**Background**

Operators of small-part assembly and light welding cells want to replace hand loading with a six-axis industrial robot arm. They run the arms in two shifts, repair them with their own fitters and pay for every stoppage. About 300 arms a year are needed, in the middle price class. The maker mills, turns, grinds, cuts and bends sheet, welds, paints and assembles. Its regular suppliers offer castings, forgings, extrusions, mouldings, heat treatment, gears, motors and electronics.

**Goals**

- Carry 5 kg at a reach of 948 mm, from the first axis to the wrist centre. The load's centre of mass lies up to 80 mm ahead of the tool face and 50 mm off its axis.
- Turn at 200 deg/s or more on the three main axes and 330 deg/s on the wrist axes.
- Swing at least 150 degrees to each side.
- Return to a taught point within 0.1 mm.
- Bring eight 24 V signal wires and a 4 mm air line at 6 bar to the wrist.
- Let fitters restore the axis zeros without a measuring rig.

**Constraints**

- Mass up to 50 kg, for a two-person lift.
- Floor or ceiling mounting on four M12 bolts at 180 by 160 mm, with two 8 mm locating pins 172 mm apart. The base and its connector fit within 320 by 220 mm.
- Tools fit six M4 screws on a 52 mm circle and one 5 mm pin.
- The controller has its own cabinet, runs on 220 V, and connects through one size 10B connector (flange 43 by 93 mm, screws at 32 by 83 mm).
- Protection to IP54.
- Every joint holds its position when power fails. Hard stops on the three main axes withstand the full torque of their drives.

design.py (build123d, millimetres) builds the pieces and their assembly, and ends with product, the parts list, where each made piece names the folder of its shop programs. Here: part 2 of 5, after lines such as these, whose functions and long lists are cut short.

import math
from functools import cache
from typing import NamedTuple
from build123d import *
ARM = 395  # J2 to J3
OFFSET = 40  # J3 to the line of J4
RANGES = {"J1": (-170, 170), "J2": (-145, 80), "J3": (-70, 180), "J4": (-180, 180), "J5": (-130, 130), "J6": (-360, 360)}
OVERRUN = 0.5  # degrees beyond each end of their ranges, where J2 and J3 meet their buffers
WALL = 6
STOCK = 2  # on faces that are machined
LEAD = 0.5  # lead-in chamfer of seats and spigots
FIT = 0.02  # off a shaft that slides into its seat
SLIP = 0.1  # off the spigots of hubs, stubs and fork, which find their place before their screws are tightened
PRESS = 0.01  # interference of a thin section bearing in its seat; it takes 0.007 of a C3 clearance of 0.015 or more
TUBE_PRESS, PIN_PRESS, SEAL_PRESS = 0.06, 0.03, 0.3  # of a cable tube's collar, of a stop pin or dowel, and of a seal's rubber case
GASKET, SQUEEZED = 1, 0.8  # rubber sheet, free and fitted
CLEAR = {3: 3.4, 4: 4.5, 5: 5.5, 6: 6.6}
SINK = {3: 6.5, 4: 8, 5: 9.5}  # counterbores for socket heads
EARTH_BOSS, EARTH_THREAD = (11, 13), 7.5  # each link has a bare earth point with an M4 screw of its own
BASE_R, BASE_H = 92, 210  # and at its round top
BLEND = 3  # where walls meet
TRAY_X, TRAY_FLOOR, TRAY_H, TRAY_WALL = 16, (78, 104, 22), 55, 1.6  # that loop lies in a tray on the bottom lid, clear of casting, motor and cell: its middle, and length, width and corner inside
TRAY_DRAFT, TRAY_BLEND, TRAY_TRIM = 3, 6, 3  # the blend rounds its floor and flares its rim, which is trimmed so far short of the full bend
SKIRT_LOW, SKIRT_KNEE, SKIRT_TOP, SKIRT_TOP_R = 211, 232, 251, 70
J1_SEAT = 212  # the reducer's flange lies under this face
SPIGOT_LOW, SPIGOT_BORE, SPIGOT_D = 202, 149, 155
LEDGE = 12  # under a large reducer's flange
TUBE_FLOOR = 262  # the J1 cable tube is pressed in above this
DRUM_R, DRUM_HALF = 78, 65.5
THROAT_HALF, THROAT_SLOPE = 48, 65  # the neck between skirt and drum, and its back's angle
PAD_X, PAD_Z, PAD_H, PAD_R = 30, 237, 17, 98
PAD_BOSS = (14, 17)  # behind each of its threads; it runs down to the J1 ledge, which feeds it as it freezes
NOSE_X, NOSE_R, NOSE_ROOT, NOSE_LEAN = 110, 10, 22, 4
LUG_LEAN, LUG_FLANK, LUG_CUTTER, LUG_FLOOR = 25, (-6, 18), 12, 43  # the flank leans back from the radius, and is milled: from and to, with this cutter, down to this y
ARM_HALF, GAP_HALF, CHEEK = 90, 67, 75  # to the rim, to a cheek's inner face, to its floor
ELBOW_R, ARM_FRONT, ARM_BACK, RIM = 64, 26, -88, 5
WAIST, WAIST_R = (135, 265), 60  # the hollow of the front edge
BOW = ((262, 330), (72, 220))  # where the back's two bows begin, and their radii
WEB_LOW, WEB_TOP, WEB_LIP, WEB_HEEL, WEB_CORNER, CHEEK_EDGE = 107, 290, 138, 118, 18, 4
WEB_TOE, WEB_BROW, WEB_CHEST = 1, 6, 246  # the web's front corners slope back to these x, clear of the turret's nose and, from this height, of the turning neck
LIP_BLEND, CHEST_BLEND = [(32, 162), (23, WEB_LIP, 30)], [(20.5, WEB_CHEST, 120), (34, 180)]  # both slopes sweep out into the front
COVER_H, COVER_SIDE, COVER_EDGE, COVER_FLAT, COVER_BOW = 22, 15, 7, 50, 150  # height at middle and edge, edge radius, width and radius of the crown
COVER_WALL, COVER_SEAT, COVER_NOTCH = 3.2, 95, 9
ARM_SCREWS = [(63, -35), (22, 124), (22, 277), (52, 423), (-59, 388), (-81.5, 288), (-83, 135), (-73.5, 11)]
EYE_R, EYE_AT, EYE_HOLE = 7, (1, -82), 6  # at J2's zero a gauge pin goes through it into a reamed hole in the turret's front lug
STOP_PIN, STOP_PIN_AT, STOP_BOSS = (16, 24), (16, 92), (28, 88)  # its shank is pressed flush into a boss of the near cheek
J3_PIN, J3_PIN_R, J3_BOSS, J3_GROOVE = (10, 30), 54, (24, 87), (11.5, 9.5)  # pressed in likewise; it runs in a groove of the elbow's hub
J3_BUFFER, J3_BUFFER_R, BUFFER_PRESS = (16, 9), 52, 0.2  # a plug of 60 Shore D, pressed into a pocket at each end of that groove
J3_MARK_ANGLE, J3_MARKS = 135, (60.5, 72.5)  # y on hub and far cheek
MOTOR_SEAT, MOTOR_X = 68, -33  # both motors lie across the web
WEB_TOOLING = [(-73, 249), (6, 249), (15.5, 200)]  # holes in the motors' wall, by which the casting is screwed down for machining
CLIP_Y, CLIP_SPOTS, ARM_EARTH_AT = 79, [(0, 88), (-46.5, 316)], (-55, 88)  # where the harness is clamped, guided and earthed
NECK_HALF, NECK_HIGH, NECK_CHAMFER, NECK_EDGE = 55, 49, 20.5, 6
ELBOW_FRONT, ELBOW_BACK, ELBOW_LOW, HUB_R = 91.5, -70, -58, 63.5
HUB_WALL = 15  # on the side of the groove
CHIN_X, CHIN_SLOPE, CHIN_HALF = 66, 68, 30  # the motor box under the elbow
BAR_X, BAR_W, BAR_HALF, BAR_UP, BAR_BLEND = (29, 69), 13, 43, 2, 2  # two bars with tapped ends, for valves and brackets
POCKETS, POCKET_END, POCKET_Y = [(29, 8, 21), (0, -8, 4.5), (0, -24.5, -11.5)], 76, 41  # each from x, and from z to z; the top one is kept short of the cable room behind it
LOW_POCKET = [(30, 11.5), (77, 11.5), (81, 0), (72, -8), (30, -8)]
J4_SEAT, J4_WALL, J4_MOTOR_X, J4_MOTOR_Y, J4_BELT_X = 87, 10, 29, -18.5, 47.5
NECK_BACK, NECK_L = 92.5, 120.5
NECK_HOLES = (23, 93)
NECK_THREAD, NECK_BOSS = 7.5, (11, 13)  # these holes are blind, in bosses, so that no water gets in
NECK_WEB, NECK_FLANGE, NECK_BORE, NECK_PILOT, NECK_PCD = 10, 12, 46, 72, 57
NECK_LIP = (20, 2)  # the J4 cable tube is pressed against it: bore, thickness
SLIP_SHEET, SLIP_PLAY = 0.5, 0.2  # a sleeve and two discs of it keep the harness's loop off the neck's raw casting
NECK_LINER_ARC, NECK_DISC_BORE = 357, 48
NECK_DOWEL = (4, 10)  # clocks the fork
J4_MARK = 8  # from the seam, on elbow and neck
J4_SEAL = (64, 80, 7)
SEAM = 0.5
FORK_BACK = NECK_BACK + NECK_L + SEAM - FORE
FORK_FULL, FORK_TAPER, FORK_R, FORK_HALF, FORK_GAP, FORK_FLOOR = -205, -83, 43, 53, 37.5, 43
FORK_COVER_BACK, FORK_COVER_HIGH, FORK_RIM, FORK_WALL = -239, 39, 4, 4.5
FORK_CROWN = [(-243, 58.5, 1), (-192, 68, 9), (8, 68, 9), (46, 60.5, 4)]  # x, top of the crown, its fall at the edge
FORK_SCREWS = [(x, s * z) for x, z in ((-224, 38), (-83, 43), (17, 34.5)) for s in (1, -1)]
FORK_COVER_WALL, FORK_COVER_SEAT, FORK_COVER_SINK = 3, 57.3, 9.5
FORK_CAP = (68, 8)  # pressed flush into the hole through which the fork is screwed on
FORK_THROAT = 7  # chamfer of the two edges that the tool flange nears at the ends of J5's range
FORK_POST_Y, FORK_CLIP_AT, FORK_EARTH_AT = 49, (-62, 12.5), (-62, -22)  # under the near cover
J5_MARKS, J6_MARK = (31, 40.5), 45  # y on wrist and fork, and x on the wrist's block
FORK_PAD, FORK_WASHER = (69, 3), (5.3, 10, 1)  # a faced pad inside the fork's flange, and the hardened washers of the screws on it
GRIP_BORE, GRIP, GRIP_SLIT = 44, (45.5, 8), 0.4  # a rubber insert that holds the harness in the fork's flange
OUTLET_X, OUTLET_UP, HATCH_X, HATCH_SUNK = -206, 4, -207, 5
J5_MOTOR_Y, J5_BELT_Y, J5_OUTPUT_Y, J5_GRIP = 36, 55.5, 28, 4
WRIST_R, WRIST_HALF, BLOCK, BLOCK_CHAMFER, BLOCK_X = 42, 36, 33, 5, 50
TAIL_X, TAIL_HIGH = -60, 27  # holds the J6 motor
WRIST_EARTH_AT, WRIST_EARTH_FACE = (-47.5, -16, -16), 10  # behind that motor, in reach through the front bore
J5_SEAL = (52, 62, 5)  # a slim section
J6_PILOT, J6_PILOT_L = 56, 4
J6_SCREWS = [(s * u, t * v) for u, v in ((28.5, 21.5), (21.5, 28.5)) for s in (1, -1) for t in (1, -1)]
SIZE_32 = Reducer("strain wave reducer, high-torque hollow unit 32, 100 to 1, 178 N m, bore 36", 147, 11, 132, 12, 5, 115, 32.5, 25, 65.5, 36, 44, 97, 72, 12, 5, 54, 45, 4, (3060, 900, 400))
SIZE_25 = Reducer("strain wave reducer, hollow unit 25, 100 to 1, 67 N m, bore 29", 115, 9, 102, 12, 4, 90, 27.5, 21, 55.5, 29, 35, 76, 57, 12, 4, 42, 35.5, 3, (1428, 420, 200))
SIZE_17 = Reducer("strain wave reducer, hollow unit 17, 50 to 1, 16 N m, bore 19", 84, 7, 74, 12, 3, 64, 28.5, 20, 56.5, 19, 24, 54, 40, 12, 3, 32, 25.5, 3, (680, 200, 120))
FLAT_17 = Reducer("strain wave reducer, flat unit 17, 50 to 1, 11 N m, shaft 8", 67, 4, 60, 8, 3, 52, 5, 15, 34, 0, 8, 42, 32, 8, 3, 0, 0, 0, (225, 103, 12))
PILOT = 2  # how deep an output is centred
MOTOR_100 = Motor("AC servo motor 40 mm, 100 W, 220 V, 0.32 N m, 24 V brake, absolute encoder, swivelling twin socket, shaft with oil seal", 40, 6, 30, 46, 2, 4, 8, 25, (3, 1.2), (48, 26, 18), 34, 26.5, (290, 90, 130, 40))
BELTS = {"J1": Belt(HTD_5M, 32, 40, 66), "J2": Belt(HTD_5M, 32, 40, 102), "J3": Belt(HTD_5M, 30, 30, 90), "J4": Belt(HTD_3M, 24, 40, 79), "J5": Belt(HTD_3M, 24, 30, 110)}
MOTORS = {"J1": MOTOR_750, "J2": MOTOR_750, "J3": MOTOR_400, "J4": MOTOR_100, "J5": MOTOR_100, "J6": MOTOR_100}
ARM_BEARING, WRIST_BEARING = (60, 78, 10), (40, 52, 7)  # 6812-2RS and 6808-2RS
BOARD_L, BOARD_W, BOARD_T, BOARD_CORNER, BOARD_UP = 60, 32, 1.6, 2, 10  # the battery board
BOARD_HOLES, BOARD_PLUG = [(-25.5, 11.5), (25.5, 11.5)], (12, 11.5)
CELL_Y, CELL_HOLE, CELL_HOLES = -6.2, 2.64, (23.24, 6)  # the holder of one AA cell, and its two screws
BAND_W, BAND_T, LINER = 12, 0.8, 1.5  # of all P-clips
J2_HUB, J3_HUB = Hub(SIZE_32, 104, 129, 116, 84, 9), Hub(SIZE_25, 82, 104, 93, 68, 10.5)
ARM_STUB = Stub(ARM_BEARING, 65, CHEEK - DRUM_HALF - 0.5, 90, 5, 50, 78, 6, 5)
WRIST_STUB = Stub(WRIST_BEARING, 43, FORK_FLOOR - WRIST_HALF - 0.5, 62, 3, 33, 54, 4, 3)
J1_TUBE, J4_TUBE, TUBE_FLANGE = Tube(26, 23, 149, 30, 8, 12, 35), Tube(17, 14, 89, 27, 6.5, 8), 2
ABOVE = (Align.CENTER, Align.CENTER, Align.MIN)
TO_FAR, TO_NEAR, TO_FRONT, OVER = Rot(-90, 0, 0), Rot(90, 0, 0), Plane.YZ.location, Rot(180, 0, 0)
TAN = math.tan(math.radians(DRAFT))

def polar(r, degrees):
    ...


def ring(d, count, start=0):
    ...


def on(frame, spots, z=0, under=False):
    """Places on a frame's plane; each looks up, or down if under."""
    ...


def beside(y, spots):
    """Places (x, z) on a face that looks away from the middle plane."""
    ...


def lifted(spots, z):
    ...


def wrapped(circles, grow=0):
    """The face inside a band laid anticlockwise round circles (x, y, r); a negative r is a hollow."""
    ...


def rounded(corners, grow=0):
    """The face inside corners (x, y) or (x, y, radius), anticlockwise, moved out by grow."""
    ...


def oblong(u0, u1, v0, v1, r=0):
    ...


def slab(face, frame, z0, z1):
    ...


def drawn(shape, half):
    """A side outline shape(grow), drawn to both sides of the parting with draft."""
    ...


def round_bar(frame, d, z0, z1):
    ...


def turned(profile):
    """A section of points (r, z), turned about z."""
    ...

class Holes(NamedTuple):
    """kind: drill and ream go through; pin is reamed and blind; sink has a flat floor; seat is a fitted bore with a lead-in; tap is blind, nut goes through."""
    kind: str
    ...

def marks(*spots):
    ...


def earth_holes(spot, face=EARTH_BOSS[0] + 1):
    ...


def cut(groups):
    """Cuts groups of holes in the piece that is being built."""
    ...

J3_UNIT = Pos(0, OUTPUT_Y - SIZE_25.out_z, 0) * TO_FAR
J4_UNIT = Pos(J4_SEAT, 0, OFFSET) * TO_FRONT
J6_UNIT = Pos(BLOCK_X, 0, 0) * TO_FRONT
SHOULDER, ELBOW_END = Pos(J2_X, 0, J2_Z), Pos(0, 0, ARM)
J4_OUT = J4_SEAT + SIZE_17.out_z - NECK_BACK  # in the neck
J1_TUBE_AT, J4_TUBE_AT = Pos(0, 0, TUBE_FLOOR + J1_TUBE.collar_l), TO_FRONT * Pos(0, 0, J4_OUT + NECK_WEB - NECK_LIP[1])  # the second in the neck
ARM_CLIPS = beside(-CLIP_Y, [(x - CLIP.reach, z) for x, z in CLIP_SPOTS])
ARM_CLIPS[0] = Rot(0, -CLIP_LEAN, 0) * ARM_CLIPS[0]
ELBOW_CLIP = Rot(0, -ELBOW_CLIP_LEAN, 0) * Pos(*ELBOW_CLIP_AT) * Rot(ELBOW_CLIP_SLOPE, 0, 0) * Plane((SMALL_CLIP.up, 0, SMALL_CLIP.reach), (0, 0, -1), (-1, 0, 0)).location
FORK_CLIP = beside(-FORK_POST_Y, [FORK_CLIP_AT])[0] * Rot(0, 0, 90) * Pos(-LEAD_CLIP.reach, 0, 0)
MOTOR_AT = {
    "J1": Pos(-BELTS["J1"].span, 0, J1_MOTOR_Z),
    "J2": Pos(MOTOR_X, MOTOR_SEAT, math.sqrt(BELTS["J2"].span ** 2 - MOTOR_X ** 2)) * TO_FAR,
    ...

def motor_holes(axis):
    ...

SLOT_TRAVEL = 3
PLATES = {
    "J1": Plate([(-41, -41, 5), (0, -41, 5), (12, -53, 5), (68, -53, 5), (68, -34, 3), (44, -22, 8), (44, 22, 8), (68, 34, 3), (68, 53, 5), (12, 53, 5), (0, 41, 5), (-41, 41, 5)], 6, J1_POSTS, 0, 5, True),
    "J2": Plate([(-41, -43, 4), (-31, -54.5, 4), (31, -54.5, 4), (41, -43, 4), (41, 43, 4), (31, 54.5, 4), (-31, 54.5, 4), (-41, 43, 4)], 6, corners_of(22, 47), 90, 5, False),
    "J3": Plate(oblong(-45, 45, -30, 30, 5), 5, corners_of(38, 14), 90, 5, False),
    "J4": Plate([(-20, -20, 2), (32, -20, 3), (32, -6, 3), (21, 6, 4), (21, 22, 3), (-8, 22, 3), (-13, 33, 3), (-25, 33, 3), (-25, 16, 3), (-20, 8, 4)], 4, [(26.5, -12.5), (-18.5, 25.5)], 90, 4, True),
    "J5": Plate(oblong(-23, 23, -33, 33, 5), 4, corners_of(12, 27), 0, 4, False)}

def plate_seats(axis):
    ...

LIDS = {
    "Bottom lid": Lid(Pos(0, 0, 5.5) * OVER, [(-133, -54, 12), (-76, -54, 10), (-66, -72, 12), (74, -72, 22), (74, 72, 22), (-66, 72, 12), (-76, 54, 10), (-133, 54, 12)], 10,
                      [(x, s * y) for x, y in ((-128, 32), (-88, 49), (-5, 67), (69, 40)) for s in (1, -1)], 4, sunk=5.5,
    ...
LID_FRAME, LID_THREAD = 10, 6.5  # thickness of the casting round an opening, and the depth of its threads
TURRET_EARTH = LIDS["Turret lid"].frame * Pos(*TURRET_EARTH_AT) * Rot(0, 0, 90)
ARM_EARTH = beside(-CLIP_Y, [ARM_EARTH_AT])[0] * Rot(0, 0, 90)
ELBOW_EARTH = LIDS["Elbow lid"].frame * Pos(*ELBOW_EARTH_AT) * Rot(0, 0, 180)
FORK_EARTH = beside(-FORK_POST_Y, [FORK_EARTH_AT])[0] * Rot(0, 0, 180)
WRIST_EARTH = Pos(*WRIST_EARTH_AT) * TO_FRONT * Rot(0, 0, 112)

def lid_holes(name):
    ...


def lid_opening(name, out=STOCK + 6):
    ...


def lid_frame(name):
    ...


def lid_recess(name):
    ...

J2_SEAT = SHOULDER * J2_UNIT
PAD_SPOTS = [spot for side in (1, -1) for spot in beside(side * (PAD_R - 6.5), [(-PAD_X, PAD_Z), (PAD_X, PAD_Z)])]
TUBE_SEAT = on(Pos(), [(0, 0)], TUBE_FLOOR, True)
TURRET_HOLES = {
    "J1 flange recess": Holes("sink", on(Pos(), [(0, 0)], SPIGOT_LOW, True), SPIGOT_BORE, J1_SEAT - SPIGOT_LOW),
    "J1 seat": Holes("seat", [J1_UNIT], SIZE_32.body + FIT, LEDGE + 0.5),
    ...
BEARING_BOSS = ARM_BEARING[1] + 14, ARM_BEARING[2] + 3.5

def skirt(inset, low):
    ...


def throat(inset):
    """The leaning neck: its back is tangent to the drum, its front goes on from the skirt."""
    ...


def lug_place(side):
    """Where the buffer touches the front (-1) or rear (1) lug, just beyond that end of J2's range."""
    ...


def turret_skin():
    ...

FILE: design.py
@cache
def turret_room():
    drum, seat_y = SHOULDER * TO_FAR, J2_SEAT.position.Y
    with BuildPart() as room:
        add([skirt(WALL, J1_SEAT + LEDGE), throat(WALL)])
        add(round_bar(drum, 2 * DRUM_R, seat_y - LEDGE, DRUM_HALF), mode=Mode.SUBTRACT)
        add(round_bar(drum, 2 * (DRUM_R - WALL), WALL + 1 - DRUM_HALF, seat_y - LEDGE))
        add(round_bar(drum, BEARING_BOSS[0], -DRUM_HALF, BEARING_BOSS[1] - DRUM_HALF), mode=Mode.SUBTRACT)
        add(slab(rounded(oblong(-BASE_R, J1_TUBE.collar - 6, -THROAT_HALF, THROAT_HALF)), Pos(), TUBE_FLOOR, TUBE_FLOOR + J1_TUBE.collar_l), mode=Mode.SUBTRACT)
        add([round_bar(TUBE_SEAT[0], J1_TUBE.shoulder + 2, -1, STOCK), lid_frame("Turret lid")], mode=Mode.SUBTRACT)
        for spot in PAD_SPOTS:
            ends = [(0, Plane(spot).y_dir.Z * (z - PAD_Z), PAD_BOSS[0] / 2) for z in (PAD_Z, J1_SEAT + LEDGE - 1)]
            add(slab(wrapped(ends), spot, -PAD_BOSS[1], 0), mode=Mode.SUBTRACT)
        add(lid_opening("Turret lid"))
        add(round_bar(TURRET_EARTH, EARTH_BOSS[0], STOCK, -EARTH_BOSS[1] - 3), mode=Mode.SUBTRACT)
        add([round_bar(drum, SIZE_32.body - 2 * STOCK, 0, DRUM_HALF), round_bar(drum, 2 * (DRUM_R - WALL), seat_y + STOCK, DRUM_HALF + 8)])
        add(round_bar(drum, ARM_BEARING[1] - 6, -DRUM_HALF - 8, 0))
        add([round_bar(Pos(), SIZE_32.body - 2 * STOCK, SPIGOT_LOW, SKIRT_KNEE), round_bar(Pos(), SPIGOT_BORE - 2 * STOCK, SPIGOT_LOW - 8, J1_SEAT - STOCK)])
        add(round_bar(Pos(), J1_TUBE.collar - 2 * STOCK, TUBE_FLOOR - 2 * STOCK, TUBE_FLOOR + 12))
    return room.part


def make_turret():
    with BuildPart() as turret:
        add(turret_skin())
        add(turret_room(), mode=Mode.SUBTRACT)
        for side in (1, -1):
            add(round_bar(SHOULDER * TO_FAR, 2 * DRUM_R + 4, side * DRUM_HALF, side * (DRUM_HALF + STOCK + 1)), mode=Mode.SUBTRACT)
            add(slab(wrapped([(u, -side * LUG_CUTTER / 2, LUG_CUTTER / 2) for u in LUG_FLANK]), lug_place(side), LUG_FLOOR, DRUM_HALF), mode=Mode.SUBTRACT)
        r = SPIGOT_D / 2
        add(turned([(0, SPIGOT_LOW), (r - 1, SPIGOT_LOW), (r, SPIGOT_LOW + 1), (r, SKIRT_LOW), (NOSE_X + 15, SKIRT_LOW), (NOSE_X + 15, SPIGOT_LOW - 5), (0, SPIGOT_LOW - 5)]), mode=Mode.SUBTRACT)
        add(lid_recess("Turret lid"), mode=Mode.SUBTRACT)
        cut(TURRET_HOLES)
    return turret.part


# ================================================================ upper arm and its covers
JOINT_ENDS = [(0, 0), (0, ARM)]
CHEEK_T = CHEEK - GAP_HALF + STOCK  # with the stock on its inner face
J3_MARK = Rot(0, 90 - J3_MARK_ANGLE, 0)
ARM_HOLES = {
    "tooling holes": Holes("drill", beside(CHEEK, WEB_TOOLING), CLEAR[5], CHEEK - MOTOR_SEAT + LEDGE),
    "J2 hub face": Holes("sink", beside(CHEEK, JOINT_ENDS[:1]), J2_HUB.od + 2, 0, ARM_HALF - CHEEK),
    "J3 hub face": Holes("sink", beside(CHEEK, JOINT_ENDS[1:]), J3_HUB.od + 2, 0, ARM_HALF - CHEEK),
    "J2 hub seat": Holes("seat", beside(CHEEK, JOINT_ENDS[:1]), J2_HUB.body, CHEEK_T + 0.5),
    "J3 hub seat": Holes("seat", beside(CHEEK, JOINT_ENDS[1:]), J3_HUB.body, CHEEK_T + 0.5),
    "J2 hub threads": Holes("nut", beside(CHEEK, ring(J2_HUB.pcd, 12, 15)), 5, CHEEK_T),
    "J3 hub threads": Holes("nut", beside(CHEEK, [(x, ARM + z) for x, z in ring(J3_HUB.pcd, 12, 15)]), 4, CHEEK_T),
    "motor plate threads": Holes("nut", plate_seats("J2") + plate_seats("J3"), 5, LEDGE),
    "far cover threads": Holes("tap", beside(ARM_HALF, ARM_SCREWS), 4, 9),
    "stub faces": Holes("sink", beside(-CHEEK, JOINT_ENDS), ARM_STUB.od + 2, 0, J3_BOSS[1] - CHEEK + 1),
    "stub seats": Holes("seat", beside(-CHEEK, JOINT_ENDS), ARM_STUB.body, CHEEK_T + 0.5),
    "stub threads": Holes("nut", beside(-CHEEK, [(x, end + z) for _, end in JOINT_ENDS for x, z in ring(ARM_STUB.pcd, ARM_STUB.count)]), 5, CHEEK_T),
    "near cover threads": Holes("tap", beside(-ARM_HALF, ARM_SCREWS), 4, 9),
    "clip faces": Holes("sink", ARM_CLIPS, 20, 0, STOCK + 1),
    "clip threads": Holes("nut", ARM_CLIPS, 5, CLIP_Y - GAP_HALF),
    "stop pin hole": Holes("ream", beside(-STOP_BOSS[1], [STOP_PIN_AT]), *STOP_PIN, 1),
    "J3 stop pin hole": Holes("ream", beside(-J3_BOSS[1], [(0, ARM - J3_PIN_R)]), J3_PIN[0] - PIN_PRESS, J3_BOSS[1] - GAP_HALF + STOCK, 1),
    **earth_holes(ARM_EARTH),
    "zero mark": marks(ELBOW_END * J3_MARK * Pos(0, J3_MARKS[1], ELBOW_R + 0.3)),
    "zero pin hole": Holes("ream", beside(-ARM_HALF, [EYE_AT]), EYE_HOLE, ARM_HALF - CHEEK + 2)}
MOTOR_BAYS = [oblong(MOTOR_X - 43, MOTOR_X + 42.5, 105, 226, 8), oblong(MOTOR_X - 46.5, MOTOR_X + 46.5, 214, 282, 7)]  # milled down to the motor plates' seat
BACK_FLAT = ARM_BACK - 1  # a flat on the back for the rating plate, where the casting is gated


def arm_outline(grow=0):
    waist = [(ARM_FRONT + WAIST_R, z, -WAIST_R) for z in WAIST]
    return wrapped([(0, 0, DRUM_R), *waist, (0, ARM, ELBOW_R), *[(ARM_BACK + r, z, r) for z, r in BOW]], grow)


def arm_opening(inset=RIM):
    """What the rim leaves open, between the bosses of the cover screws."""
    with BuildSketch() as opening:
        add(arm_outline(-inset))
        with Locations(*ARM_SCREWS):
            Circle(inset + 0.5, mode=Mode.SUBTRACT)
    return opening.face()


def arm_gaps():
    """The two windows in which the drum and the elbow turn."""
    low = [(-150, -120), (120, -120), (120, LIP_BLEND[0][1]), *LIP_BLEND, (WEB_TOE, WEB_LOW, 8), (ARM_BACK + 33, WEB_LOW, 30), (ARM_BACK - 33, 2 * WEB_HEEL - WEB_LOW), (-150, 2 * WEB_HEEL - WEB_LOW)]
    top = [(-150, WEB_TOP), (WEB_BROW, WEB_TOP, 20), *CHEST_BLEND, (120, CHEST_BLEND[1][1]), (120, ARM + 120), (-150, ARM + 120)]
    gaps = []
    for corners in (low, top):
        with BuildPart() as gap:
            add(slab(rounded(corners), TO_NEAR, -GAP_HALF, GAP_HALF))
            sides = [e for e in gap.edges() if abs((e @ 0.5).Y) > GAP_HALF - 1 and ARM_BACK - 20 < (e @ 0.5).X < ARM_FRONT + 30 and 0 < (e @ 0.5).Z < ARM]
            fillet(sides, WEB_CORNER)
        gaps.append(gap.part)
    return gaps


def eye(grow):
    return wrapped([(*EYE_AT, EYE_R), (EYE_AT[0] + 14, 6 - DRUM_R, 1), (EYE_AT[0] - 14, 6 - DRUM_R, 1)], grow)


def cheek_stock():
    """On the cheeks' inner faces, where drum and elbow run past them; it is milled off, so that the gaps hold whatever the core does."""
    pads = [(arm_outline(-CHEEK_EDGE - 0.2) & Face(Wire.make_circle(r + 1)).moved(Pos(*end))).face() for end, r in zip(JOINT_ENDS, (DRUM_R, HUB_R))]
    return [slab(pad, TO_NEAR, side * (GAP_HALF - STOCK), side * GAP_HALF) for pad in pads for side in (1, -1)]


@cache
def arm_skin():
    with BuildPart() as skin:
        add(drawn(arm_outline, ARM_HALF + STOCK))
        add(arm_gaps(), mode=Mode.SUBTRACT)
        fillet([e for e in skin.edges(Select.NEW) if abs((e @ 0.5).Y) < GAP_HALF + 0.1], CHEEK_EDGE)
        loft([eye(grow).moved(Pos(0, -y, 0) * TO_NEAR) for grow, y in ((0.4, CHEEK - 2), (0, ARM_HALF + STOCK))], ruled=True)
    return skin.part


@cache
def arm_room():
    tunnel = [(ARM_BACK + WALL, WEB_HEEL + 5, 6), (ARM_BACK + 34, WEB_LOW + WALL, 20), (WEB_TOE - 3, WEB_LOW + WALL, 8), (ARM_FRONT - WALL, WEB_LIP + 9, 10),
              (ARM_FRONT - WALL, WEB_CHEST - 28, 20), (CHEST_BLEND[0][0] - WALL, WEB_CHEST - 1, 110), (WEB_BROW - 4.5, WEB_TOP - WALL, 14), (ARM_BACK + WALL + 1, WEB_TOP - WALL, 8)]
    with BuildPart() as room:
        for side in (1, -1):
            add(slab(arm_opening(), TO_NEAR, side * (CHEEK - 1), side * (ARM_HALF + 8)))
        add(slab(rounded(tunnel), TO_NEAR, LEDGE - MOTOR_SEAT, CHEEK))
        add([slab(rounded(bay, -1), TO_NEAR, -CHEEK, -MOTOR_SEAT - STOCK) for bay in MOTOR_BAYS])
        add([round_bar(spot, 11, -20, 9) for name in ("far cover threads", "near cover threads") for spot in ARM_HOLES[name].spots], mode=Mode.SUBTRACT)
        for name in ("J2 hub face", "J3 hub face", "stub faces"):
            add([round_bar(spot, ARM_HOLES[name].d - 1, -2, STOCK) for spot in ARM_HOLES[name].spots], mode=Mode.SUBTRACT)
        add([round_bar(spot, 16, -6, STOCK) for spot in ARM_HOLES["clip faces"].spots], mode=Mode.SUBTRACT)
        add(round_bar(ARM_EARTH, EARTH_BOSS[0], -6, STOCK), mode=Mode.SUBTRACT)
        for name, (d, top) in (("stop pin hole", STOP_BOSS), ("J3 stop pin hole", J3_BOSS)):
            add(round_bar(ARM_HOLES[name].spots[0], d, 0, CHEEK - top - 2), mode=Mode.SUBTRACT)
        for axis in ("J2", "J3"):
            half = MOTORS[axis].frame / 2 + 1.5
            add(slab(rounded(oblong(-half, half, -half, half, 6)), MOTOR_AT[axis], -LEDGE - 1, STOCK + 1))
        for name in ("J2 hub seat", "J3 hub seat", "stub seats"):
            add([round_bar(spot, ARM_HOLES[name].d - 2 * STOCK, -12, 5) for spot in ARM_HOLES[name].spots])
    return room.part


def make_upper_arm():
    with BuildPart() as arm:
        add(arm_skin())
        add(arm_room(), mode=Mode.SUBTRACT)
        Box(2 * ARM, 2 * ARM_HALF, 4 * ARM, mode=Mode.INTERSECT)
        split(bisect_by=Plane.YZ.offset(BACK_FLAT))
        add([slab(rounded(bay), TO_NEAR, -CHEEK, -MOTOR_SEAT) for bay in MOTOR_BAYS], mode=Mode.SUBTRACT)
        cut(ARM_HOLES)
    return arm.part


COVER_Y = ARM_HALF + SQUEEZED
ARM_COVER_HOLES = {"screw holes": Holes("drill", beside(COVER_SEAT, ARM_SCREWS), CLEAR[4], COVER_SEAT - COVER_Y)}


def crown(wall, rim, low):
    """A cover's section, swept round the arm's outline, and its flat middle."""
    top, side = COVER_H - wall, COVER_SIDE - wall
    section = [(rim, low), (COVER_FLAT + 2, low), (COVER_FLAT + 2, top), (COVER_FLAT / 2 + 6, top, COVER_BOW - wall), (rim + 3 * TAN * (side - low), side, COVER_EDGE - wall)]
    path = arm_outline().outer_wire().moved(Pos(0, COVER_Y, 0) * TO_NEAR)
    inward = (path % 0).cross(Vector(0, 1, 0))
    across = Plane(path @ 0, inward, inward.cross(Vector(0, 1, 0)))
    with BuildPart() as part:
        sweep(rounded(section).moved(across.location), path)
        add(slab(arm_outline(-COVER_FLAT), TO_NEAR, -COVER_Y - top, -COVER_Y - low))
    return part.part


def notches():
    """Each cover screw's recess, and the way out from it over the edge."""
    rim = arm_outline(COVER_NOTCH / 2).outer_wire()
    return [((x, z), tuple(rim.closest_points(Vertex(x, z, 0))[0])[:2]) for x, z in ARM_SCREWS]


@cache
def arm_cover_skin():
    return crown(0, 0, -STOCK)


@cache
def arm_cover_room():
    with BuildPart() as room:
        add(crown(COVER_WALL, RIM, -STOCK - 1))
        with Locations(*beside(COVER_Y - STOCK - 2, ARM_SCREWS)):
            Cone(COVER_NOTCH / 2 + 2.5, COVER_NOTCH / 2 + 3.5, COVER_H + 4, align=ABOVE, mode=Mode.SUBTRACT)
    return room.part


@cache
def make_far_arm_cover():
    with BuildPart() as cover:
        add(arm_cover_skin())
        add(arm_cover_room(), mode=Mode.SUBTRACT)
        split(bisect_by=Plane.XZ.offset(-COVER_Y), keep=Keep.BOTTOM)
        add([slab(wrapped([(*a, COVER_NOTCH / 2), (*b, COVER_NOTCH / 2)]), TO_NEAR, -COVER_Y - COVER_H, -COVER_SEAT) for a, b in notches()], mode=Mode.SUBTRACT)
        cut(ARM_COVER_HOLES)
    return cover.part


def make_near_arm_cover():
    with BuildPart() as cover:
        add(make_far_arm_cover())
        mirror(about=Plane.XZ, mode=Mode.REPLACE)
    return cover.part


def make_arm_gasket():
    with BuildPart() as gasket:
        with BuildSketch():
            add(arm_outline(-0.3))
            add(arm_opening(), mode=Mode.SUBTRACT)
            with Locations(*ARM_SCREWS):
                Circle(2.1, mode=Mode.SUBTRACT)
        extrude(amount=GASKET)
    return gasket.part


# ================================================================ elbow
J3_DEEP = DRUM_HALF - J3_UNIT.position.Y
J3_LEDGE = 10
BUFFER_AHEAD = math.degrees(math.acos((J3_PIN_R ** 2 + J3_BUFFER_R ** 2 - (J3_PIN[0] + J3_BUFFER[0]) ** 2 / 4) / (2 * J3_PIN_R * J3_BUFFER_R)))  # of the pin that touches it
J3_BUFFER_ANGLES = [-90 - end - side * (OVERRUN + BUFFER_AHEAD) for side, end in zip((-1, 1), RANGES["J3"])]

ELBOW_HOLES = {
    "J3 flange recess": Holes("sink", beside(DRUM_HALF, [(0, 0)]), SIZE_25.od + 2, J3_DEEP),
    "J3 seat": Holes("seat", [J3_UNIT], SIZE_25.body + FIT, J3_LEDGE + 0.5),
    "J3 flange threads": Holes("tap", on(J3_UNIT, ring(SIZE_25.pcd, SIZE_25.count)), 4, 8.5),
    "bearing seat": Holes("seat", beside(-DRUM_HALF, [(0, 0)]), ARM_BEARING[1] - PRESS, ARM_BEARING[2]),
    "buffer pockets": Holes("sink", beside(-DRUM_HALF, [polar(J3_BUFFER_R, angle) for angle in J3_BUFFER_ANGLES]), J3_BUFFER[0] - BUFFER_PRESS, J3_GROOVE[1]),
    "J4 flange recess": Holes("sink", [Pos(ELBOW_FRONT, 0, OFFSET) * TO_FRONT], SIZE_17.od + 2, ELBOW_FRONT - J4_SEAT),
    "J4 seat": Holes("seat", [J4_UNIT], SIZE_17.body + FIT, J4_WALL + 0.5),
    "J4 flange threads": Holes("tap", on(J4_UNIT, ring(SIZE_17.pcd, SIZE_17.count, 15)), 3, 6),
    "motor post faces": Holes("sink", plate_seats("J4"), 12, 0, 2),
    "motor plate threads": Holes("tap", plate_seats("J4"), 4, 9.5),
    "bracket threads": Holes("tap", on(Pos(), [(x, y) for x in BAR_X for y in (BAR_HALF, -BAR_HALF)], OFFSET + NECK_HIGH + BAR_UP), 5, 8),
    "clip thread": Holes("tap", [ELBOW_CLIP], 5, 9.5),
    **earth_holes(ELBOW_EARTH),
    "J3 zero mark": marks(J3_MARK * Pos(0, J3_MARKS[0], HUB_R)),
    "J4 zero mark": marks(*beside(NECK_HALF, [(ELBOW_FRONT - J4_MARK, OFFSET)])),
    "lid threads": lid_holes("Elbow lid"),
    "back lid threads": lid_holes("Elbow back lid")}


def octagon(chamfer=NECK_CHAMFER, edge=NECK_EDGE):
    """The section of elbow, neck and fork, with draft on top and bottom."""
    flat, side = NECK_HALF - chamfer, NECK_HIGH - chamfer
    half = [(flat, -NECK_HIGH, edge), (NECK_HALF, -side, edge), (NECK_HALF, side, edge), (flat, NECK_HIGH, edge), (0, NECK_HIGH + flat * TAN)]
    return half + [(-c[0], -c[1], *c[2:]) for c in half]


def elbow_body(inset):
    """The eight-sided housing and the motor box under it."""
    top = OFFSET - NECK_HIGH + NECK_CHAMFER + 4
    run = (top - ELBOW_LOW + 5) / math.tan(math.radians(CHIN_SLOPE))
    x, half = CHIN_X - 5 / math.tan(math.radians(CHIN_SLOPE)) - inset * 1.2, NECK_HALF - inset
    plan = [(-3 * NECK_HIGH - run, -half), (x - 24, -half, 6), (x, inset / 2 - CHIN_HALF, 8), (x + 1, 0), (x, CHIN_HALF - inset / 2, 8), (x - 24, half, 6), (-3 * NECK_HIGH - run, half)]
    side = oblong(ELBOW_BACK - 10, ELBOW_FRONT - 4, ELBOW_LOW + inset, top)
    with BuildPart() as body:
        add(Solid.extrude(rounded(plan).moved(Pos(0, 0, ELBOW_LOW - 5)), (run, 0, top - ELBOW_LOW + 5)))
        add(drawn(lambda grow: rounded(side, grow), NECK_HALF + 1), mode=Mode.INTERSECT)
        fillet([e for e in body.edges() if max((e @ 0).Z, (e @ 1).Z) < ELBOW_LOW + inset + 0.1 and abs((e @ 0.5).Y) > 1 and (e @ 0.5).X > ELBOW_BACK], BLEND - 0.5)
        add(slab(rounded(octagon(), -inset), Pos(0, 0, OFFSET) * TO_FRONT, ELBOW_BACK - 10, ELBOW_FRONT + STOCK))
        for name in ("Elbow lid", "Elbow back lid"):
            split(bisect_by=Plane(LIDS[name].frame).offset(-LID_FRAME if inset else STOCK), keep=Keep.BOTTOM)
    return body.part


@cache
def elbow_skin():
    top = OFFSET + NECK_HIGH
    with BuildPart() as pockets:
        shapes = [oblong(x, POCKET_END, OFFSET + z0, OFFSET + z1, 2.5) for x, z0, z1 in POCKETS]
        for side in (1, -1):
            for corners in shapes + [[(*c, 3) for c in LOW_POCKET[::-1]]] * (side < 0):
                loft([rounded(corners, grow).moved(Pos(0, side * y, 0) * TO_NEAR) for grow, y in ((-0.4, POCKET_Y), (0, NECK_HALF + 1))], ruled=True)
    with BuildPart() as skin:
        add(elbow_body(0))
        bar = wrapped([(s * x, s * y, BAR_W / 2) for s in (1, -1) for x, y in ((0, -BAR_HALF), (BAR_HALF * TAN, 0))])
        add([slab(bar, Pos(x, 0, 0), top - 19, top + BAR_UP + STOCK) for x in BAR_X])
        fillet(skin.edges(Select.NEW), BAR_BLEND)
        add(pockets.part, mode=Mode.SUBTRACT)
        add(drawn(lambda grow: Face(Wire.make_circle(HUB_R + grow)), DRUM_HALF + STOCK))
    return skin.part


@cache
def elbow_room():
    seat_x, seat_y = J4_MOTOR_X + PLATES["J4"].t, J3_UNIT.position.Y
    narrow = POCKET_Y - WALL
    plan = [(ELBOW_BACK, -NECK_HALF), (seat_x + 5, -NECK_HALF), (seat_x + 5 + NECK_HALF - narrow, -narrow), (J4_SEAT - J4_WALL, -narrow), (J4_SEAT - J4_WALL, narrow), (seat_x + 5 + NECK_HALF - narrow, narrow), (seat_x + 5, NECK_HALF), (ELBOW_BACK, NECK_HALF)]
    with BuildPart() as room:
        add(elbow_body(WALL))
        add(slab(rounded(plan), Pos(), ELBOW_LOW, 2 * NECK_HIGH + OFFSET), mode=Mode.INTERSECT)
        add([slab(rounded(oblong(15, POCKET_END + 5, ELBOW_LOW + 45, OFFSET + POCKETS[0][2] + 4)), TO_NEAR, s * narrow, s * NECK_HALF) - round_bar(TO_FAR, 2 * (HUB_R - WALL), -NECK_HALF, NECK_HALF) for s in (1, -1)], mode=Mode.SUBTRACT)
        add([lid_opening("Elbow lid"), lid_opening("Elbow back lid")])
        add(round_bar(TO_FAR, 2 * HUB_R, seat_y - J3_LEDGE, DRUM_HALF), mode=Mode.SUBTRACT)
        add(round_bar(TO_FAR, 2 * (HUB_R - WALL), HUB_WALL - DRUM_HALF, -narrow))
        add(slab(wrapped([(0, 0, 6.5), (-30, 0, 6.5)]), ELBOW_CLIP, -15, 0), mode=Mode.SUBTRACT)
        add(slab(wrapped([(0, 0, EARTH_BOSS[0] / 2), (-18, 0, EARTH_BOSS[0] / 2)]), ELBOW_EARTH, -EARTH_BOSS[1], STOCK), mode=Mode.SUBTRACT)
        for spot, foot in zip(plate_seats("J4"), ((0, 12), (-15, 0))):
            add([slab(wrapped([(0, 0, 5.5), (*foot, 5.5)]), spot, -30, -0.5), round_bar(spot, 10.6, -1, 1)], mode=Mode.SUBTRACT)
        add([round_bar(spot, BAR_W, 0, -17) for spot in ELBOW_HOLES["bracket threads"].spots], mode=Mode.SUBTRACT)
        add([round_bar(TO_FAR, SIZE_25.body - 2 * STOCK, 0, DRUM_HALF), round_bar(TO_FAR, SIZE_25.od - 2, seat_y + STOCK, DRUM_HALF + 8)])
        add([round_bar(TO_FAR, ARM_BEARING[1] - 6, -DRUM_HALF - 8, HUB_WALL + 1 - DRUM_HALF), round_bar(J4_UNIT, SIZE_17.body - 2 * STOCK, -J4_WALL - 2, 12)])
    return room.part


def j3_groove():
    """The stop pin's way in the hub's near face, from one buffer to the other."""
    last, first = J3_BUFFER_ANGLES[0] - BUFFER_AHEAD / 2, J3_BUFFER_ANGLES[1] + BUFFER_AHEAD / 2
    with BuildSketch() as groove:
        with BuildLine() as middle:
            CenterArc((0, 0), J3_PIN_R, first, last - first)
        SlotArc(middle.edge(), J3_GROOVE[0])
    return groove.face()


def make_elbow():
    with BuildPart() as elbow:
        add(elbow_skin())
        add(elbow_room(), mode=Mode.SUBTRACT)
        Box(2 * ELBOW_FRONT, 2 * DRUM_HALF, ARM, mode=Mode.INTERSECT)
        split(bisect_by=Plane.XY.offset(OFFSET + NECK_HIGH + BAR_UP), keep=Keep.BOTTOM)
        for name in ("Elbow lid", "Elbow back lid"):
            split(bisect_by=Plane(LIDS[name].frame), keep=Keep.BOTTOM)
        add(slab(j3_groove(), TO_NEAR, DRUM_HALF - J3_GROOVE[1], DRUM_HALF), mode=Mode.SUBTRACT)
        cut(ELBOW_HOLES)
    return elbow.part


# ================================================================ neck
NECK_REAR, NECK_FRONT = TO_FRONT * OVER, Pos(NECK_L, 0, 0) * TO_FRONT
J4_SEAL_X = J4_OUT - PILOT - J4_SEAL[2]
NECK_ROOM = (J4_OUT + NECK_WEB - 2, NECK_L - NECK_FLANGE)  # from the web to the front flange
NECK_LINER_R, NECK_LINER_L = NECK_HALF - NECK_BOSS[1], NECK_ROOM[1] - NECK_ROOM[0] - 2 * SLIP_SHEET - SLIP_PLAY
NECK_SINK = 3  # depth of the fork's spigot
NECK_SCREWS = [polar(NECK_PCD / 2, s * angle) for s in (1, -1) for angle in (40, 73, 107, 140)]  # clear of the J5 motor's seat, for a straight driver
NECK_DOWEL_AT = (-NECK_PCD / 2, 0)
NECK_HOLE_SETS = {
    "flange relief": Holes("sink", [NECK_REAR], SIZE_17.od + 2, J4_SEAL_X),
    "seal seat": Holes("seat", lifted([NECK_REAR], -J4_SEAL_X), *J4_SEAL[1:]),
    "output pilot": Holes("seat", lifted([NECK_REAR], PILOT - J4_OUT), SIZE_17.out_d + FIT, PILOT),
    "tube seat": Holes("seat", lifted([NECK_REAR], -J4_OUT), J4_TUBE.collar, NECK_WEB - NECK_LIP[1]),
    "lip": Holes("sink", [J4_TUBE_AT * OVER], NECK_LIP[0], NECK_LIP[1] + 0.5),
    "output screw holes": Holes("drill", on(NECK_REAR, ring(SIZE_17.out_pcd, SIZE_17.out_count), -J4_OUT), CLEAR[3], NECK_WEB),
    "fork pilot": Holes("seat", [NECK_FRONT], NECK_PILOT, NECK_SINK),
    "front bore and screw face": Holes("sink", [NECK_FRONT], NECK_BORE + 1, NECK_L - J4_OUT - NECK_WEB),
    "fork threads": Holes("nut", on(NECK_FRONT, NECK_SCREWS, -NECK_SINK), 5, NECK_FLANGE - NECK_SINK),
    "fork dowel hole": Holes("pin", on(NECK_FRONT, [NECK_DOWEL_AT], -NECK_SINK), NECK_DOWEL[0] - PIN_PRESS, NECK_DOWEL[1] / 2),
    "near threads": Holes("tap", beside(-NECK_HALF, [(x, 0) for x in NECK_HOLES]), 5, NECK_THREAD),
    "far threads": Holes("tap", beside(NECK_HALF, [(x, 0) for x in NECK_HOLES]), 5, NECK_THREAD),
    "zero mark": marks(*beside(NECK_HALF, [(J4_MARK, 0)])),
    "locating hole": Holes("sink", [Pos(NECK_HOLES[0] - 6, 1.5 - NECK_HALF + NECK_CHAMFER + 4, -NECK_HIGH) * OVER], 5, 2, 1)}


@cache
def neck_skin():
    return slab(rounded(octagon()), TO_FRONT, -STOCK, NECK_L + STOCK)


@cache
def neck_room():
    web = J4_OUT + NECK_WEB
    with BuildPart() as room:
        add(slab(rounded(octagon(), 1 - WALL), TO_FRONT, NECK_ROOM[0], NECK_L - WALL))
        add([round_bar(TO_FRONT, NECK_BORE, web - 3, web + STOCK), round_bar(TO_FRONT, NECK_PILOT + 6, NECK_L - NECK_FLANGE, NECK_L)], mode=Mode.SUBTRACT)
        add([round_bar(spot, NECK_BOSS[0], 0, -NECK_BOSS[1]) for name in ("near threads", "far threads") for spot in NECK_HOLE_SETS[name].spots], mode=Mode.SUBTRACT)
        add([round_bar(TO_FRONT, J4_SEAL[1] - 2 * STOCK, -8, J4_OUT - PILOT - STOCK), round_bar(TO_FRONT, NECK_LIP[0] - 2 * STOCK, 0, web + 5)])
        add(round_bar(TO_FRONT, NECK_BORE + 1 - 2 * STOCK, NECK_L / 2, NECK_L + 8))
    return room.part


def make_neck():
    with BuildPart() as neck:
        add(neck_skin())
        add(neck_room(), mode=Mode.SUBTRACT)
        add(round_bar(TO_FRONT, 4 * NECK_HALF, 0, NECK_L), mode=Mode.INTERSECT)
        cut(NECK_HOLE_SETS)
    return neck.part


def make_neck_liner():
    """A strip that is rolled up to pass the front bore, and opens behind it against the four side bosses."""
    with BuildPart() as liner:
        with BuildSketch(Plane.XZ):
            with Locations((NECK_LINER_R, 0)):
                Rectangle(SLIP_SHEET, NECK_LINER_L, align=(Align.MAX, Align.MIN))
        revolve(axis=Axis.Z, revolution_arc=NECK_LINER_ARC)
    return liner.part


def make_neck_liner_disc():
    """Slit, so that it is fed end first through the front bore; the neck's flats keep it from turning."""
    with BuildPart() as disc:
        with BuildSketch():
            add(rounded(octagon(), 1 - WALL - SLIP_PLAY))
            Circle(NECK_DISC_BORE / 2, mode=Mode.SUBTRACT)
            with PolarLocations(NECK_HALF, 2):
                Rectangle(2 * (NECK_BOSS[1] + SLIP_PLAY), NECK_BOSS[0] + 2, mode=Mode.SUBTRACT)
            Rectangle(NECK_HALF, 2 * SLIP_SHEET, align=(Align.MIN, Align.CENTER), mode=Mode.SUBTRACT)
        extrude(amount=SLIP_SHEET)
    return disc.part


# ================================================================ fork and its covers
FORK_REAR = Pos(FORK_BACK, 0, 0) * TO_FRONT
FORK_FLANGE, SPIGOT_L = 9, NECK_SINK + SEAM
FORK_SEAT = FORK_FLANGE + FORK_PAD[1]
FORK_T = FORK_FLOOR - FORK_GAP + STOCK  # an arm's floor, with the stock on its inner face
CAP_AT = Pos(FORK_TAPER, 0, 0) * TO_FRONT
FORK_HOLES = {
    "neck screw holes": Holes("drill", on(FORK_REAR, NECK_SCREWS, -SPIGOT_L, True), CLEAR[5], FORK_SEAT + SPIGOT_L),
    "neck dowel hole": Holes("pin", on(FORK_REAR, [NECK_DOWEL_AT], -SPIGOT_L, True), NECK_DOWEL[0] + FIT, NECK_DOWEL[1] / 2 + 1),
    "grip seat": Holes("sink", on(FORK_REAR, [(0, 0)], -SPIGOT_L, True), GRIP_BORE, FORK_SEAT + SPIGOT_L + STOCK + 0.5),
    "cap seat": Holes("sink", [CAP_AT], FORK_CAP[0], FORK_CAP[1] + 0.5),
    "J5 flange face": Holes("sink", beside(FORK_FLOOR, [(0, 0)]), FLAT_17.od + 1, 0, FORK_HALF - FORK_FLOOR),
    "J5 seat": Holes("seat", beside(FORK_FLOOR, [(0, 0)]), FLAT_17.body + FIT, FORK_T + 0.5),
    "J5 flange threads": Holes("nut", beside(FORK_FLOOR, ring(FLAT_17.pcd, FLAT_17.count)), 3, FORK_T),
    "motor plate threads": Holes("nut", plate_seats("J5"), 4, 8),
    "far cover threads": Holes("tap", beside(FORK_HALF, FORK_SCREWS), 4, 7),
    "stub face": Holes("sink", beside(-FORK_FLOOR, [(0, 0)]), WRIST_STUB.od + 2, 0, STOCK + 1),
    "stub seat": Holes("seat", beside(-FORK_FLOOR, [(0, 0)]), WRIST_STUB.body, FORK_T + 0.5),
    "stub threads": Holes("nut", beside(-FORK_FLOOR, ring(WRIST_STUB.pcd, WRIST_STUB.count, 45)), 3, FORK_T),
    "near cover threads": Holes("tap", beside(-FORK_HALF, FORK_SCREWS), 4, 7),
    "clip face": Holes("sink", [FORK_CLIP], BAND_W + 3, 0, STOCK + 1),
    "clip thread": Holes("nut", [FORK_CLIP], 5, FORK_POST_Y - FORK_GAP),
    **earth_holes(FORK_EARTH),
    "zero mark": marks(Pos(0, J5_MARKS[1], FORK_R + 0.2)),
    "hatch threads": lid_holes("Fork hatch"),
    "outlet threads": lid_holes("Outlet plate")}
J5_BAY = oblong(-BELTS["J5"].span - 27, -BELTS["J5"].span + 26, -35, 35, 6)  # milled down to the motor plate's seat


def fork_outline(grow=0):
    """The round-nosed outline of a cover and its seat."""
    back, tip = FORK_COVER_BACK + 8, FORK_COVER_HIGH - 8
    top = [(FORK_TAPER, NECK_HIGH - 30, 30), (FORK_FULL + 3, NECK_HIGH - 30, 30), (back, tip, 8)]
    return wrapped([(0, 0, FORK_R), *top, *[(x, -z, r) for x, z, r in top[::-1]]], grow)


def fork_opening(inset=FORK_RIM):
    with BuildSketch() as opening:
        add(fork_outline(-inset))
        with Locations(*FORK_SCREWS):
            Circle(inset + 0.5, mode=Mode.SUBTRACT)
    return opening.face()


def fork_body(inset, back, front):
    """The neck's eight sides grow into four."""
    wide = octagon(5, 0) if inset else octagon(2, 1)
    with BuildPart() as body:
        loft([rounded(corners, -inset).moved(Pos(x, 0, 0) * TO_FRONT) for x, corners in ((back, octagon(edge=0) if inset else octagon()), (FORK_FULL, wide), (front, wide))], ruled=True)
    return body.part


def fork_stock():
    """On the arms' inner faces, where the wrist's drum runs past them; it is milled off."""
    bores = [FORK_HOLES[name].d / 2 - STOCK for name in ("J5 seat", "stub seat")]
    return [turned([c[:2] for c in oblong(r, WRIST_R + 0.5, FORK_GAP - STOCK, FORK_GAP)]).moved(side) for r, side in zip(bores, (TO_FAR, TO_NEAR))]


@cache
def fork_skin():
    slope = (NECK_HIGH - FORK_R) / -FORK_TAPER
    far = [(FORK_BACK - 20, s * (FORK_R + (20 - FORK_BACK) * slope - 2), 2) for s in (1, -1)]
    pad = LIDS["Outlet plate"]
    with BuildPart() as skin:
        add(fork_body(0, FORK_BACK, FORK_R + 5))
        add(drawn(lambda grow: wrapped([(0, 0, FORK_R), *far], grow), NECK_HALF + 1), mode=Mode.INTERSECT)
        add(slab(rounded(octagon()), FORK_REAR, -SPIGOT_L - STOCK, 0))
        loft([rounded(pad.corners, grow).moved(pad.frame * Pos(0, 0, z)) for grow, z in ((9, -OUTLET_UP - 1), (-0.5, STOCK))], ruled=True)
    return skin.part


@cache
def fork_room():
    wall_x = FORK_TAPER - FORK_CAP[1]
    with BuildPart() as room:
        add(fork_body(FORK_WALL, FORK_BACK + FORK_FLANGE, wall_x))
        add(slab(rounded(oblong(J5_BAY[2][0] - 8, 0, -NECK_HIGH, NECK_HIGH)), TO_NEAR, -FORK_HALF, 8 - J5_MOTOR_Y), mode=Mode.SUBTRACT)
        for side in (1, -1):
            add(slab(rounded(oblong(FORK_BACK, 0, -NECK_HIGH, NECK_HIGH)), TO_NEAR, side * (FORK_HALF - WALL), side * NECK_HALF), mode=Mode.SUBTRACT)
            add(slab(fork_opening(), TO_NEAR, side * (FORK_FLOOR - 0.5), side * (FORK_HALF + 8)))
        add(slab(rounded(oblong(J5_BAY[2][0] - 4, wall_x - 1, 9 - NECK_HIGH, NECK_HIGH - 9, 6)), TO_NEAR, -FORK_FLOOR, -J5_MOTOR_Y - STOCK))
        add([round_bar(spot, 9, -14, 9) for name in ("far cover threads", "near cover threads") for spot in FORK_HOLES[name].spots], mode=Mode.SUBTRACT)
        add([round_bar(FORK_HOLES[name].spots[0], FORK_HOLES[name].d - 1, -2, STOCK) for name in ("J5 flange face", "stub face")], mode=Mode.SUBTRACT)
        add([round_bar(spot, d, -8, STOCK) for spot, d in ((FORK_CLIP, BAND_W + 1), (FORK_EARTH, EARTH_BOSS[0]))], mode=Mode.SUBTRACT)
        add([lid_frame("Fork hatch"), lid_frame("Outlet plate")], mode=Mode.SUBTRACT)
        add([lid_opening("Fork hatch", 12), lid_opening("Outlet plate")])
        add(slab(rounded(oblong(-29, 22, -21.5, 21.5, 3)), MOTOR_AT["J5"], -9, STOCK + 1))
        add([round_bar(FORK_HOLES[name].spots[0], FORK_HOLES[name].d - 2 * STOCK, -10, 5) for name in ("J5 seat", "stub seat", "cap seat")])
        add(round_bar(FORK_REAR, FORK_PAD[0], FORK_FLANGE - 1, FORK_SEAT + STOCK), mode=Mode.SUBTRACT)
        add(round_bar(FORK_REAR, GRIP_BORE - 2 * STOCK, -12, FORK_SEAT + STOCK + 1))
        add(slab(rounded(oblong(FORK_TAPER, FORK_R + 8, -FORK_GAP, FORK_GAP, 3)), Pos(), -NECK_HIGH - 6, NECK_HIGH + 6))
        low, run = NECK_HIGH + 1 - FORK_THROAT, FORK_THROAT + 3
        add([slab(rounded([(FORK_TAPER + 4, s * low), (FORK_TAPER + 4, s * (low + run)), (FORK_TAPER - run, s * (low + run)), (FORK_TAPER, s * low)][::s]), TO_NEAR, -FORK_GAP, FORK_GAP) for s in (1, -1)])
    return room.part


def make_fork():
    r = (NECK_PILOT - SLIP) / 2
    with BuildPart() as fork:
        add(fork_skin())
        add(fork_room(), mode=Mode.SUBTRACT)
        add(turned([(0, -SPIGOT_L), (r - LEAD, -SPIGOT_L), (r, LEAD - SPIGOT_L), (r, 0), (2 * NECK_HALF, 0), (2 * NECK_HALF, -10), (0, -10)]).moved(FORK_REAR), mode=Mode.SUBTRACT)
        add([slab(rounded(oblong(FORK_COVER_BACK - 1, FORK_R + 5, -NECK_HALF, NECK_HALF)), TO_NEAR, s * FORK_HALF, s * (NECK_HALF + 1)) for s in (1, -1)], mode=Mode.SUBTRACT)
        add([slab(rounded(J5_BAY), TO_NEAR, -FORK_FLOOR, -J5_MOTOR_Y), round_bar(FORK_REAR, FORK_PAD[0] + 1, FORK_SEAT, FORK_SEAT + STOCK + 1)], mode=Mode.SUBTRACT)
        add([lid_recess("Fork hatch"), slab(rounded(LIDS["Outlet plate"].corners, 8), LIDS["Outlet plate"].frame, 0, 3)], mode=Mode.SUBTRACT)
        cut(FORK_HOLES)
    return fork.part


FORK_COVER_Y = FORK_HALF + SQUEEZED
FORK_COVER_HOLES = {
    "screw recesses": Holes("sink", beside(FORK_COVER_SEAT, FORK_SCREWS), FORK_COVER_SINK, 0, 8),
    "screw holes": Holes("drill", beside(FORK_COVER_SEAT, FORK_SCREWS), CLEAR[4], FORK_COVER_SEAT - FORK_COVER_Y)}


def crowned(inset, low, under):
    """A cover's outline drawn up from low with twice the draft, under its crown."""
    top = FORK_CROWN[1][1] + 1
    with BuildPart() as part:
        loft([fork_outline(-inset - 2 * TAN * (y - low)).moved(Pos(0, y, 0) * TO_NEAR) for y in (low, top)], ruled=True)
        add(under, mode=Mode.INTERSECT)
    return part.part


def fork_crown(inset):
    reach = NECK_HIGH + 3
    with BuildPart() as part:
        for x, top, fall in FORK_CROWN:
            edge = top - inset - fall * (reach / NECK_HIGH) ** 2
            with BuildSketch(Plane.YZ.offset(x)):
                with BuildLine():
                    ThreePointArc((edge, -reach), (top - inset, 0), (edge, reach))
                    Polyline((edge, reach), (FORK_FLOOR, reach), (FORK_FLOOR, -reach), (edge, -reach))
                make_face()
        loft(ruled=True)
    return part.part


@cache
def fork_cover_skin():
    low = FORK_COVER_Y - STOCK
    with BuildPart() as skin:
        add(crowned(0, low, fork_crown(0)))
        rim = fork_outline().outer_wire()
        fillet([e for e in skin.edges() if min((e @ 0).Y, (e @ 1).Y) > low + 1 and rim.distance_to(((e @ 0.5).X, (e @ 0.5).Z, 0)) < 1], 2)
    return skin.part


@cache
def fork_cover_room():
    with BuildPart() as room:
        add(crowned(FORK_RIM, FORK_COVER_Y - STOCK - 1, fork_crown(FORK_COVER_WALL + 0.2)))
        with Locations(*beside(FORK_COVER_Y - STOCK - 2, FORK_SCREWS)):
            Cone(FORK_COVER_SINK / 2 + 2, FORK_COVER_SINK / 2 + 2.6, 17, align=ABOVE, mode=Mode.SUBTRACT)
    return room.part


def make_fork_cover():
    with BuildPart() as cover:
        add(fork_cover_skin())
        add(fork_cover_room(), mode=Mode.SUBTRACT)
        split(bisect_by=Plane.XZ.offset(-FORK_COVER_Y), keep=Keep.BOTTOM)
        cut(FORK_COVER_HOLES)
    return cover.part


def make_fork_gasket():
    with BuildPart() as gasket:
        with BuildSketch():
            add(fork_outline(-0.3))
            add(fork_opening(), mode=Mode.SUBTRACT)
            with Locations(*FORK_SCREWS):
                Circle(2.1, mode=Mode.SUBTRACT)
        extrude(amount=GASKET)
    return gasket.part


# ================================================================ wrist body
MOTOR_ROOM = MOTOR_100.frame / 2 + 1.5
J5_HEADS = [Pos(x, J5_OUTPUT_Y - J5_GRIP, z) * TO_NEAR for x, z in ring(FLAT_17.out_pcd, FLAT_17.out_count)]
WRIST_HOLES = {
    "seal seat": Holes("seat", beside(WRIST_HALF, [(0, 0)]), J5_SEAL[1], J5_SEAL[2] + 1.5),
    "output pilot": Holes("seat", beside(WRIST_HALF - J5_SEAL[2] - 1.5, [(0, 0)]), FLAT_17.out_d + FIT, WRIST_HALF - J5_SEAL[2] - 1.5 - J5_OUTPUT_Y),
    "output screw holes": Holes("drill", beside(J5_OUTPUT_Y, ring(FLAT_17.out_pcd, FLAT_17.out_count)), CLEAR[3], J5_GRIP),
    "output screw recesses": Holes("sink", J5_HEADS, SINK[3], 0, 4),
    "bearing seat": Holes("seat", beside(-WRIST_HALF, [(0, 0)]), WRIST_BEARING[1] - PRESS, WRIST_BEARING[2]),
    "J6 pilot": Holes("seat", [J6_UNIT], J6_PILOT + FIT, J6_PILOT_L + 11),
    "J6 threads": Holes("tap", on(J6_UNIT, J6_SCREWS), 4, 10),
    **earth_holes(WRIST_EARTH, WRIST_EARTH_FACE),
    "zero marks": marks(Pos(0, J5_MARKS[0], WRIST_R + 0.1), Pos(J6_MARK, 0, BLOCK + 0.5))}


def square(half, chamfer, r=0):
    return [(s * u, s * v, r) for s in (1, -1) for u, v in ((half - chamfer, -half), (half, chamfer - half), (half, half - chamfer), (half - chamfer, half))]


@cache
def wrist_skin():
    front = BLOCK_X + STOCK
    side = [(TAIL_X, -TAIL_HIGH, 6), (0, -TAIL_HIGH), (2, 1 - WRIST_R), (BLOCK_X - 14, -BLOCK, 20), (front, -BLOCK), (front, BLOCK), (BLOCK_X - 14, BLOCK, 20), (2, WRIST_R - 1), (0, TAIL_HIGH), (TAIL_X, TAIL_HIGH, 6)]
    with BuildPart() as skin:
        add(drawn(lambda grow: rounded(side, grow), BLOCK))
        loft([rounded(ring(2 * (2 * BLOCK - BLOCK_CHAMFER + grow), 4)).moved(Pos(x, 0, 0) * TO_FRONT) for x, grow in ((TAIL_X - 5, 20), (0, 20), (BLOCK_X - 14, 0), (front + 5, 0))], ruled=True, mode=Mode.INTERSECT)
        add(drawn(lambda grow: Face(Wire.make_circle(WRIST_R + grow)), WRIST_HALF + STOCK))
    return skin.part


@cache
def wrist_room():
    with BuildPart() as room:
        add(slab(rounded(oblong(-MOTOR_100.plug - 1.5, MOTOR_ROOM, -MOTOR_ROOM, MOTOR_ROOM, 3)), TO_FRONT, TAIL_X + 5, BLOCK_X - 14))
        add(round_bar(TO_FRONT, J6_PILOT - 2 * STOCK, BLOCK_X - 15, BLOCK_X + 8))
        add(round_bar(TO_NEAR, WRIST_BEARING[1] - 5, 0, WRIST_HALF + 8))
        add([round_bar(TO_FAR, J5_SEAL[1] - 2 * STOCK, WRIST_HALF - J5_SEAL[2], WRIST_HALF + 8), round_bar(TO_FAR, 2 * (WRIST_R - WALL + 1), -MOTOR_100.plug, MOTOR_ROOM - 1)])
        add(slab(rounded(oblong(0, MOTOR_100.plug + 1.5, -MOTOR_ROOM, MOTOR_ROOM, 3)), TO_FRONT, TAIL_X + 5, -J5_SEAL[1] / 2 - 3))
        x, y, z = WRIST_EARTH_AT
        add([slab(wrapped([(y, z, EARTH_BOSS[0] / 2), (y, z - WALL, EARTH_BOSS[0] / 2)]), TO_FRONT, TAIL_X, x - 0.5), round_bar(WRIST_EARTH, WRIST_EARTH_FACE - 0.5, -1, STOCK)], mode=Mode.SUBTRACT)
    return room.part

def make_wrist_body():
    with BuildPart() as wrist:
        add(wrist_skin())
        add(wrist_room(), mode=Mode.SUBTRACT)
        add(slab(rounded(oblong(2 * TAIL_X, BLOCK_X, -WRIST_HALF, WRIST_HALF)), Pos(), -2 * WRIST_R, 2 * WRIST_R), mode=Mode.INTERSECT)
        cut(WRIST_HOLES)
    return wrist.part


# ================================================================ lids, gaskets and motor plates, all cut by laser
def lid_face(name):
    lid = LIDS[name]
    with BuildSketch() as face:
        add(rounded(lid.corners))
        with Locations(*lid.screws):
            Circle(CLEAR[lid.screw] / 2, mode=Mode.SUBTRACT)
        for hole in lid.holes:
            add(rounded(hole) if isinstance(hole, list) else Face(Wire.make_circle(hole[2] / 2)).moved(Pos(*hole[:2])), mode=Mode.SUBTRACT)
    return face.face()


def make_lid(name):
    with BuildPart() as lid:
        extrude(lid_face(name), amount=LIDS[name].t, dir=(0, 0, 1))
    return lid.part


def make_lid_gasket(name):
    lid = LIDS[name]
    with BuildPart() as gasket:
        with BuildSketch():
            add(rounded(lid.corners))
            add(rounded(lid.corners, -lid.rim), mode=Mode.SUBTRACT)
            with Locations(*lid.screws):
                Circle(lid.screw / 2 + 0.2, mode=Mode.SUBTRACT)
        extrude(amount=lid.gasket[0])
    return gasket.part


def make_motor_plate(axis):
    plate, motor = PLATES[axis], MOTORS[axis]
    with BuildPart() as part:
        with BuildSketch():
            add(rounded(plate.corners))
            Circle(motor.pilot / 2 + 0.1, mode=Mode.SUBTRACT)
            with Locations(*motor_holes(axis)):
                Circle(motor.screw / 2, mode=Mode.SUBTRACT)
            with Locations(*plate.slots):
                SlotCenterToCenter(SLOT_TRAVEL, CLEAR[plate.screw], rotation=plate.along, mode=Mode.SUBTRACT)
        extrude(amount=plate.t)
    return part.part


def make_battery_board():
    with BuildPart() as board:
        with BuildSketch():
            RectangleRounded(BOARD_L, BOARD_W, BOARD_CORNER)
            with Locations(*BOARD_HOLES):
                Circle(1.6, mode=Mode.SUBTRACT)
            with Locations(*[(s * CELL_HOLES[0], CELL_Y - s * CELL_HOLES[1]) for s in (1, -1)]):
                Circle(CELL_HOLE / 2, mode=Mode.SUBTRACT)
        extrude(amount=BOARD_T)
    return board.part


# ================================================================ loop tray, vacuum formed
def tray_form(grow):
    """The room inside the tray, moved out by grow, under the plate into which its rim flares. z = 0 lies on the bottom lid."""
    (length, width, corner), low, top = TRAY_FLOOR, TRAY_WALL - grow, TRAY_H + TRAY_TRIM - grow
    with BuildPart() as form:
        with BuildSketch(Plane.XY.offset(low)):
            RectangleRounded(length + 2 * grow, width + 2 * grow, corner + grow)
        extrude(amount=top - low, taper=-TRAY_DRAFT)
        fillet(form.edges().group_by(Axis.Z)[0], TRAY_BLEND + grow)
        rim = form.faces().sort_by(Axis.Z)[-1]
        with Locations((0, 0, top)):
            Box(length + TRAY_H, width + TRAY_H, 2 * TRAY_BLEND, align=ABOVE)
        fillet([e for e in form.edges() if rim.is_inside(e @ 0.5, 0.01)], TRAY_BLEND - grow)
    return form.part
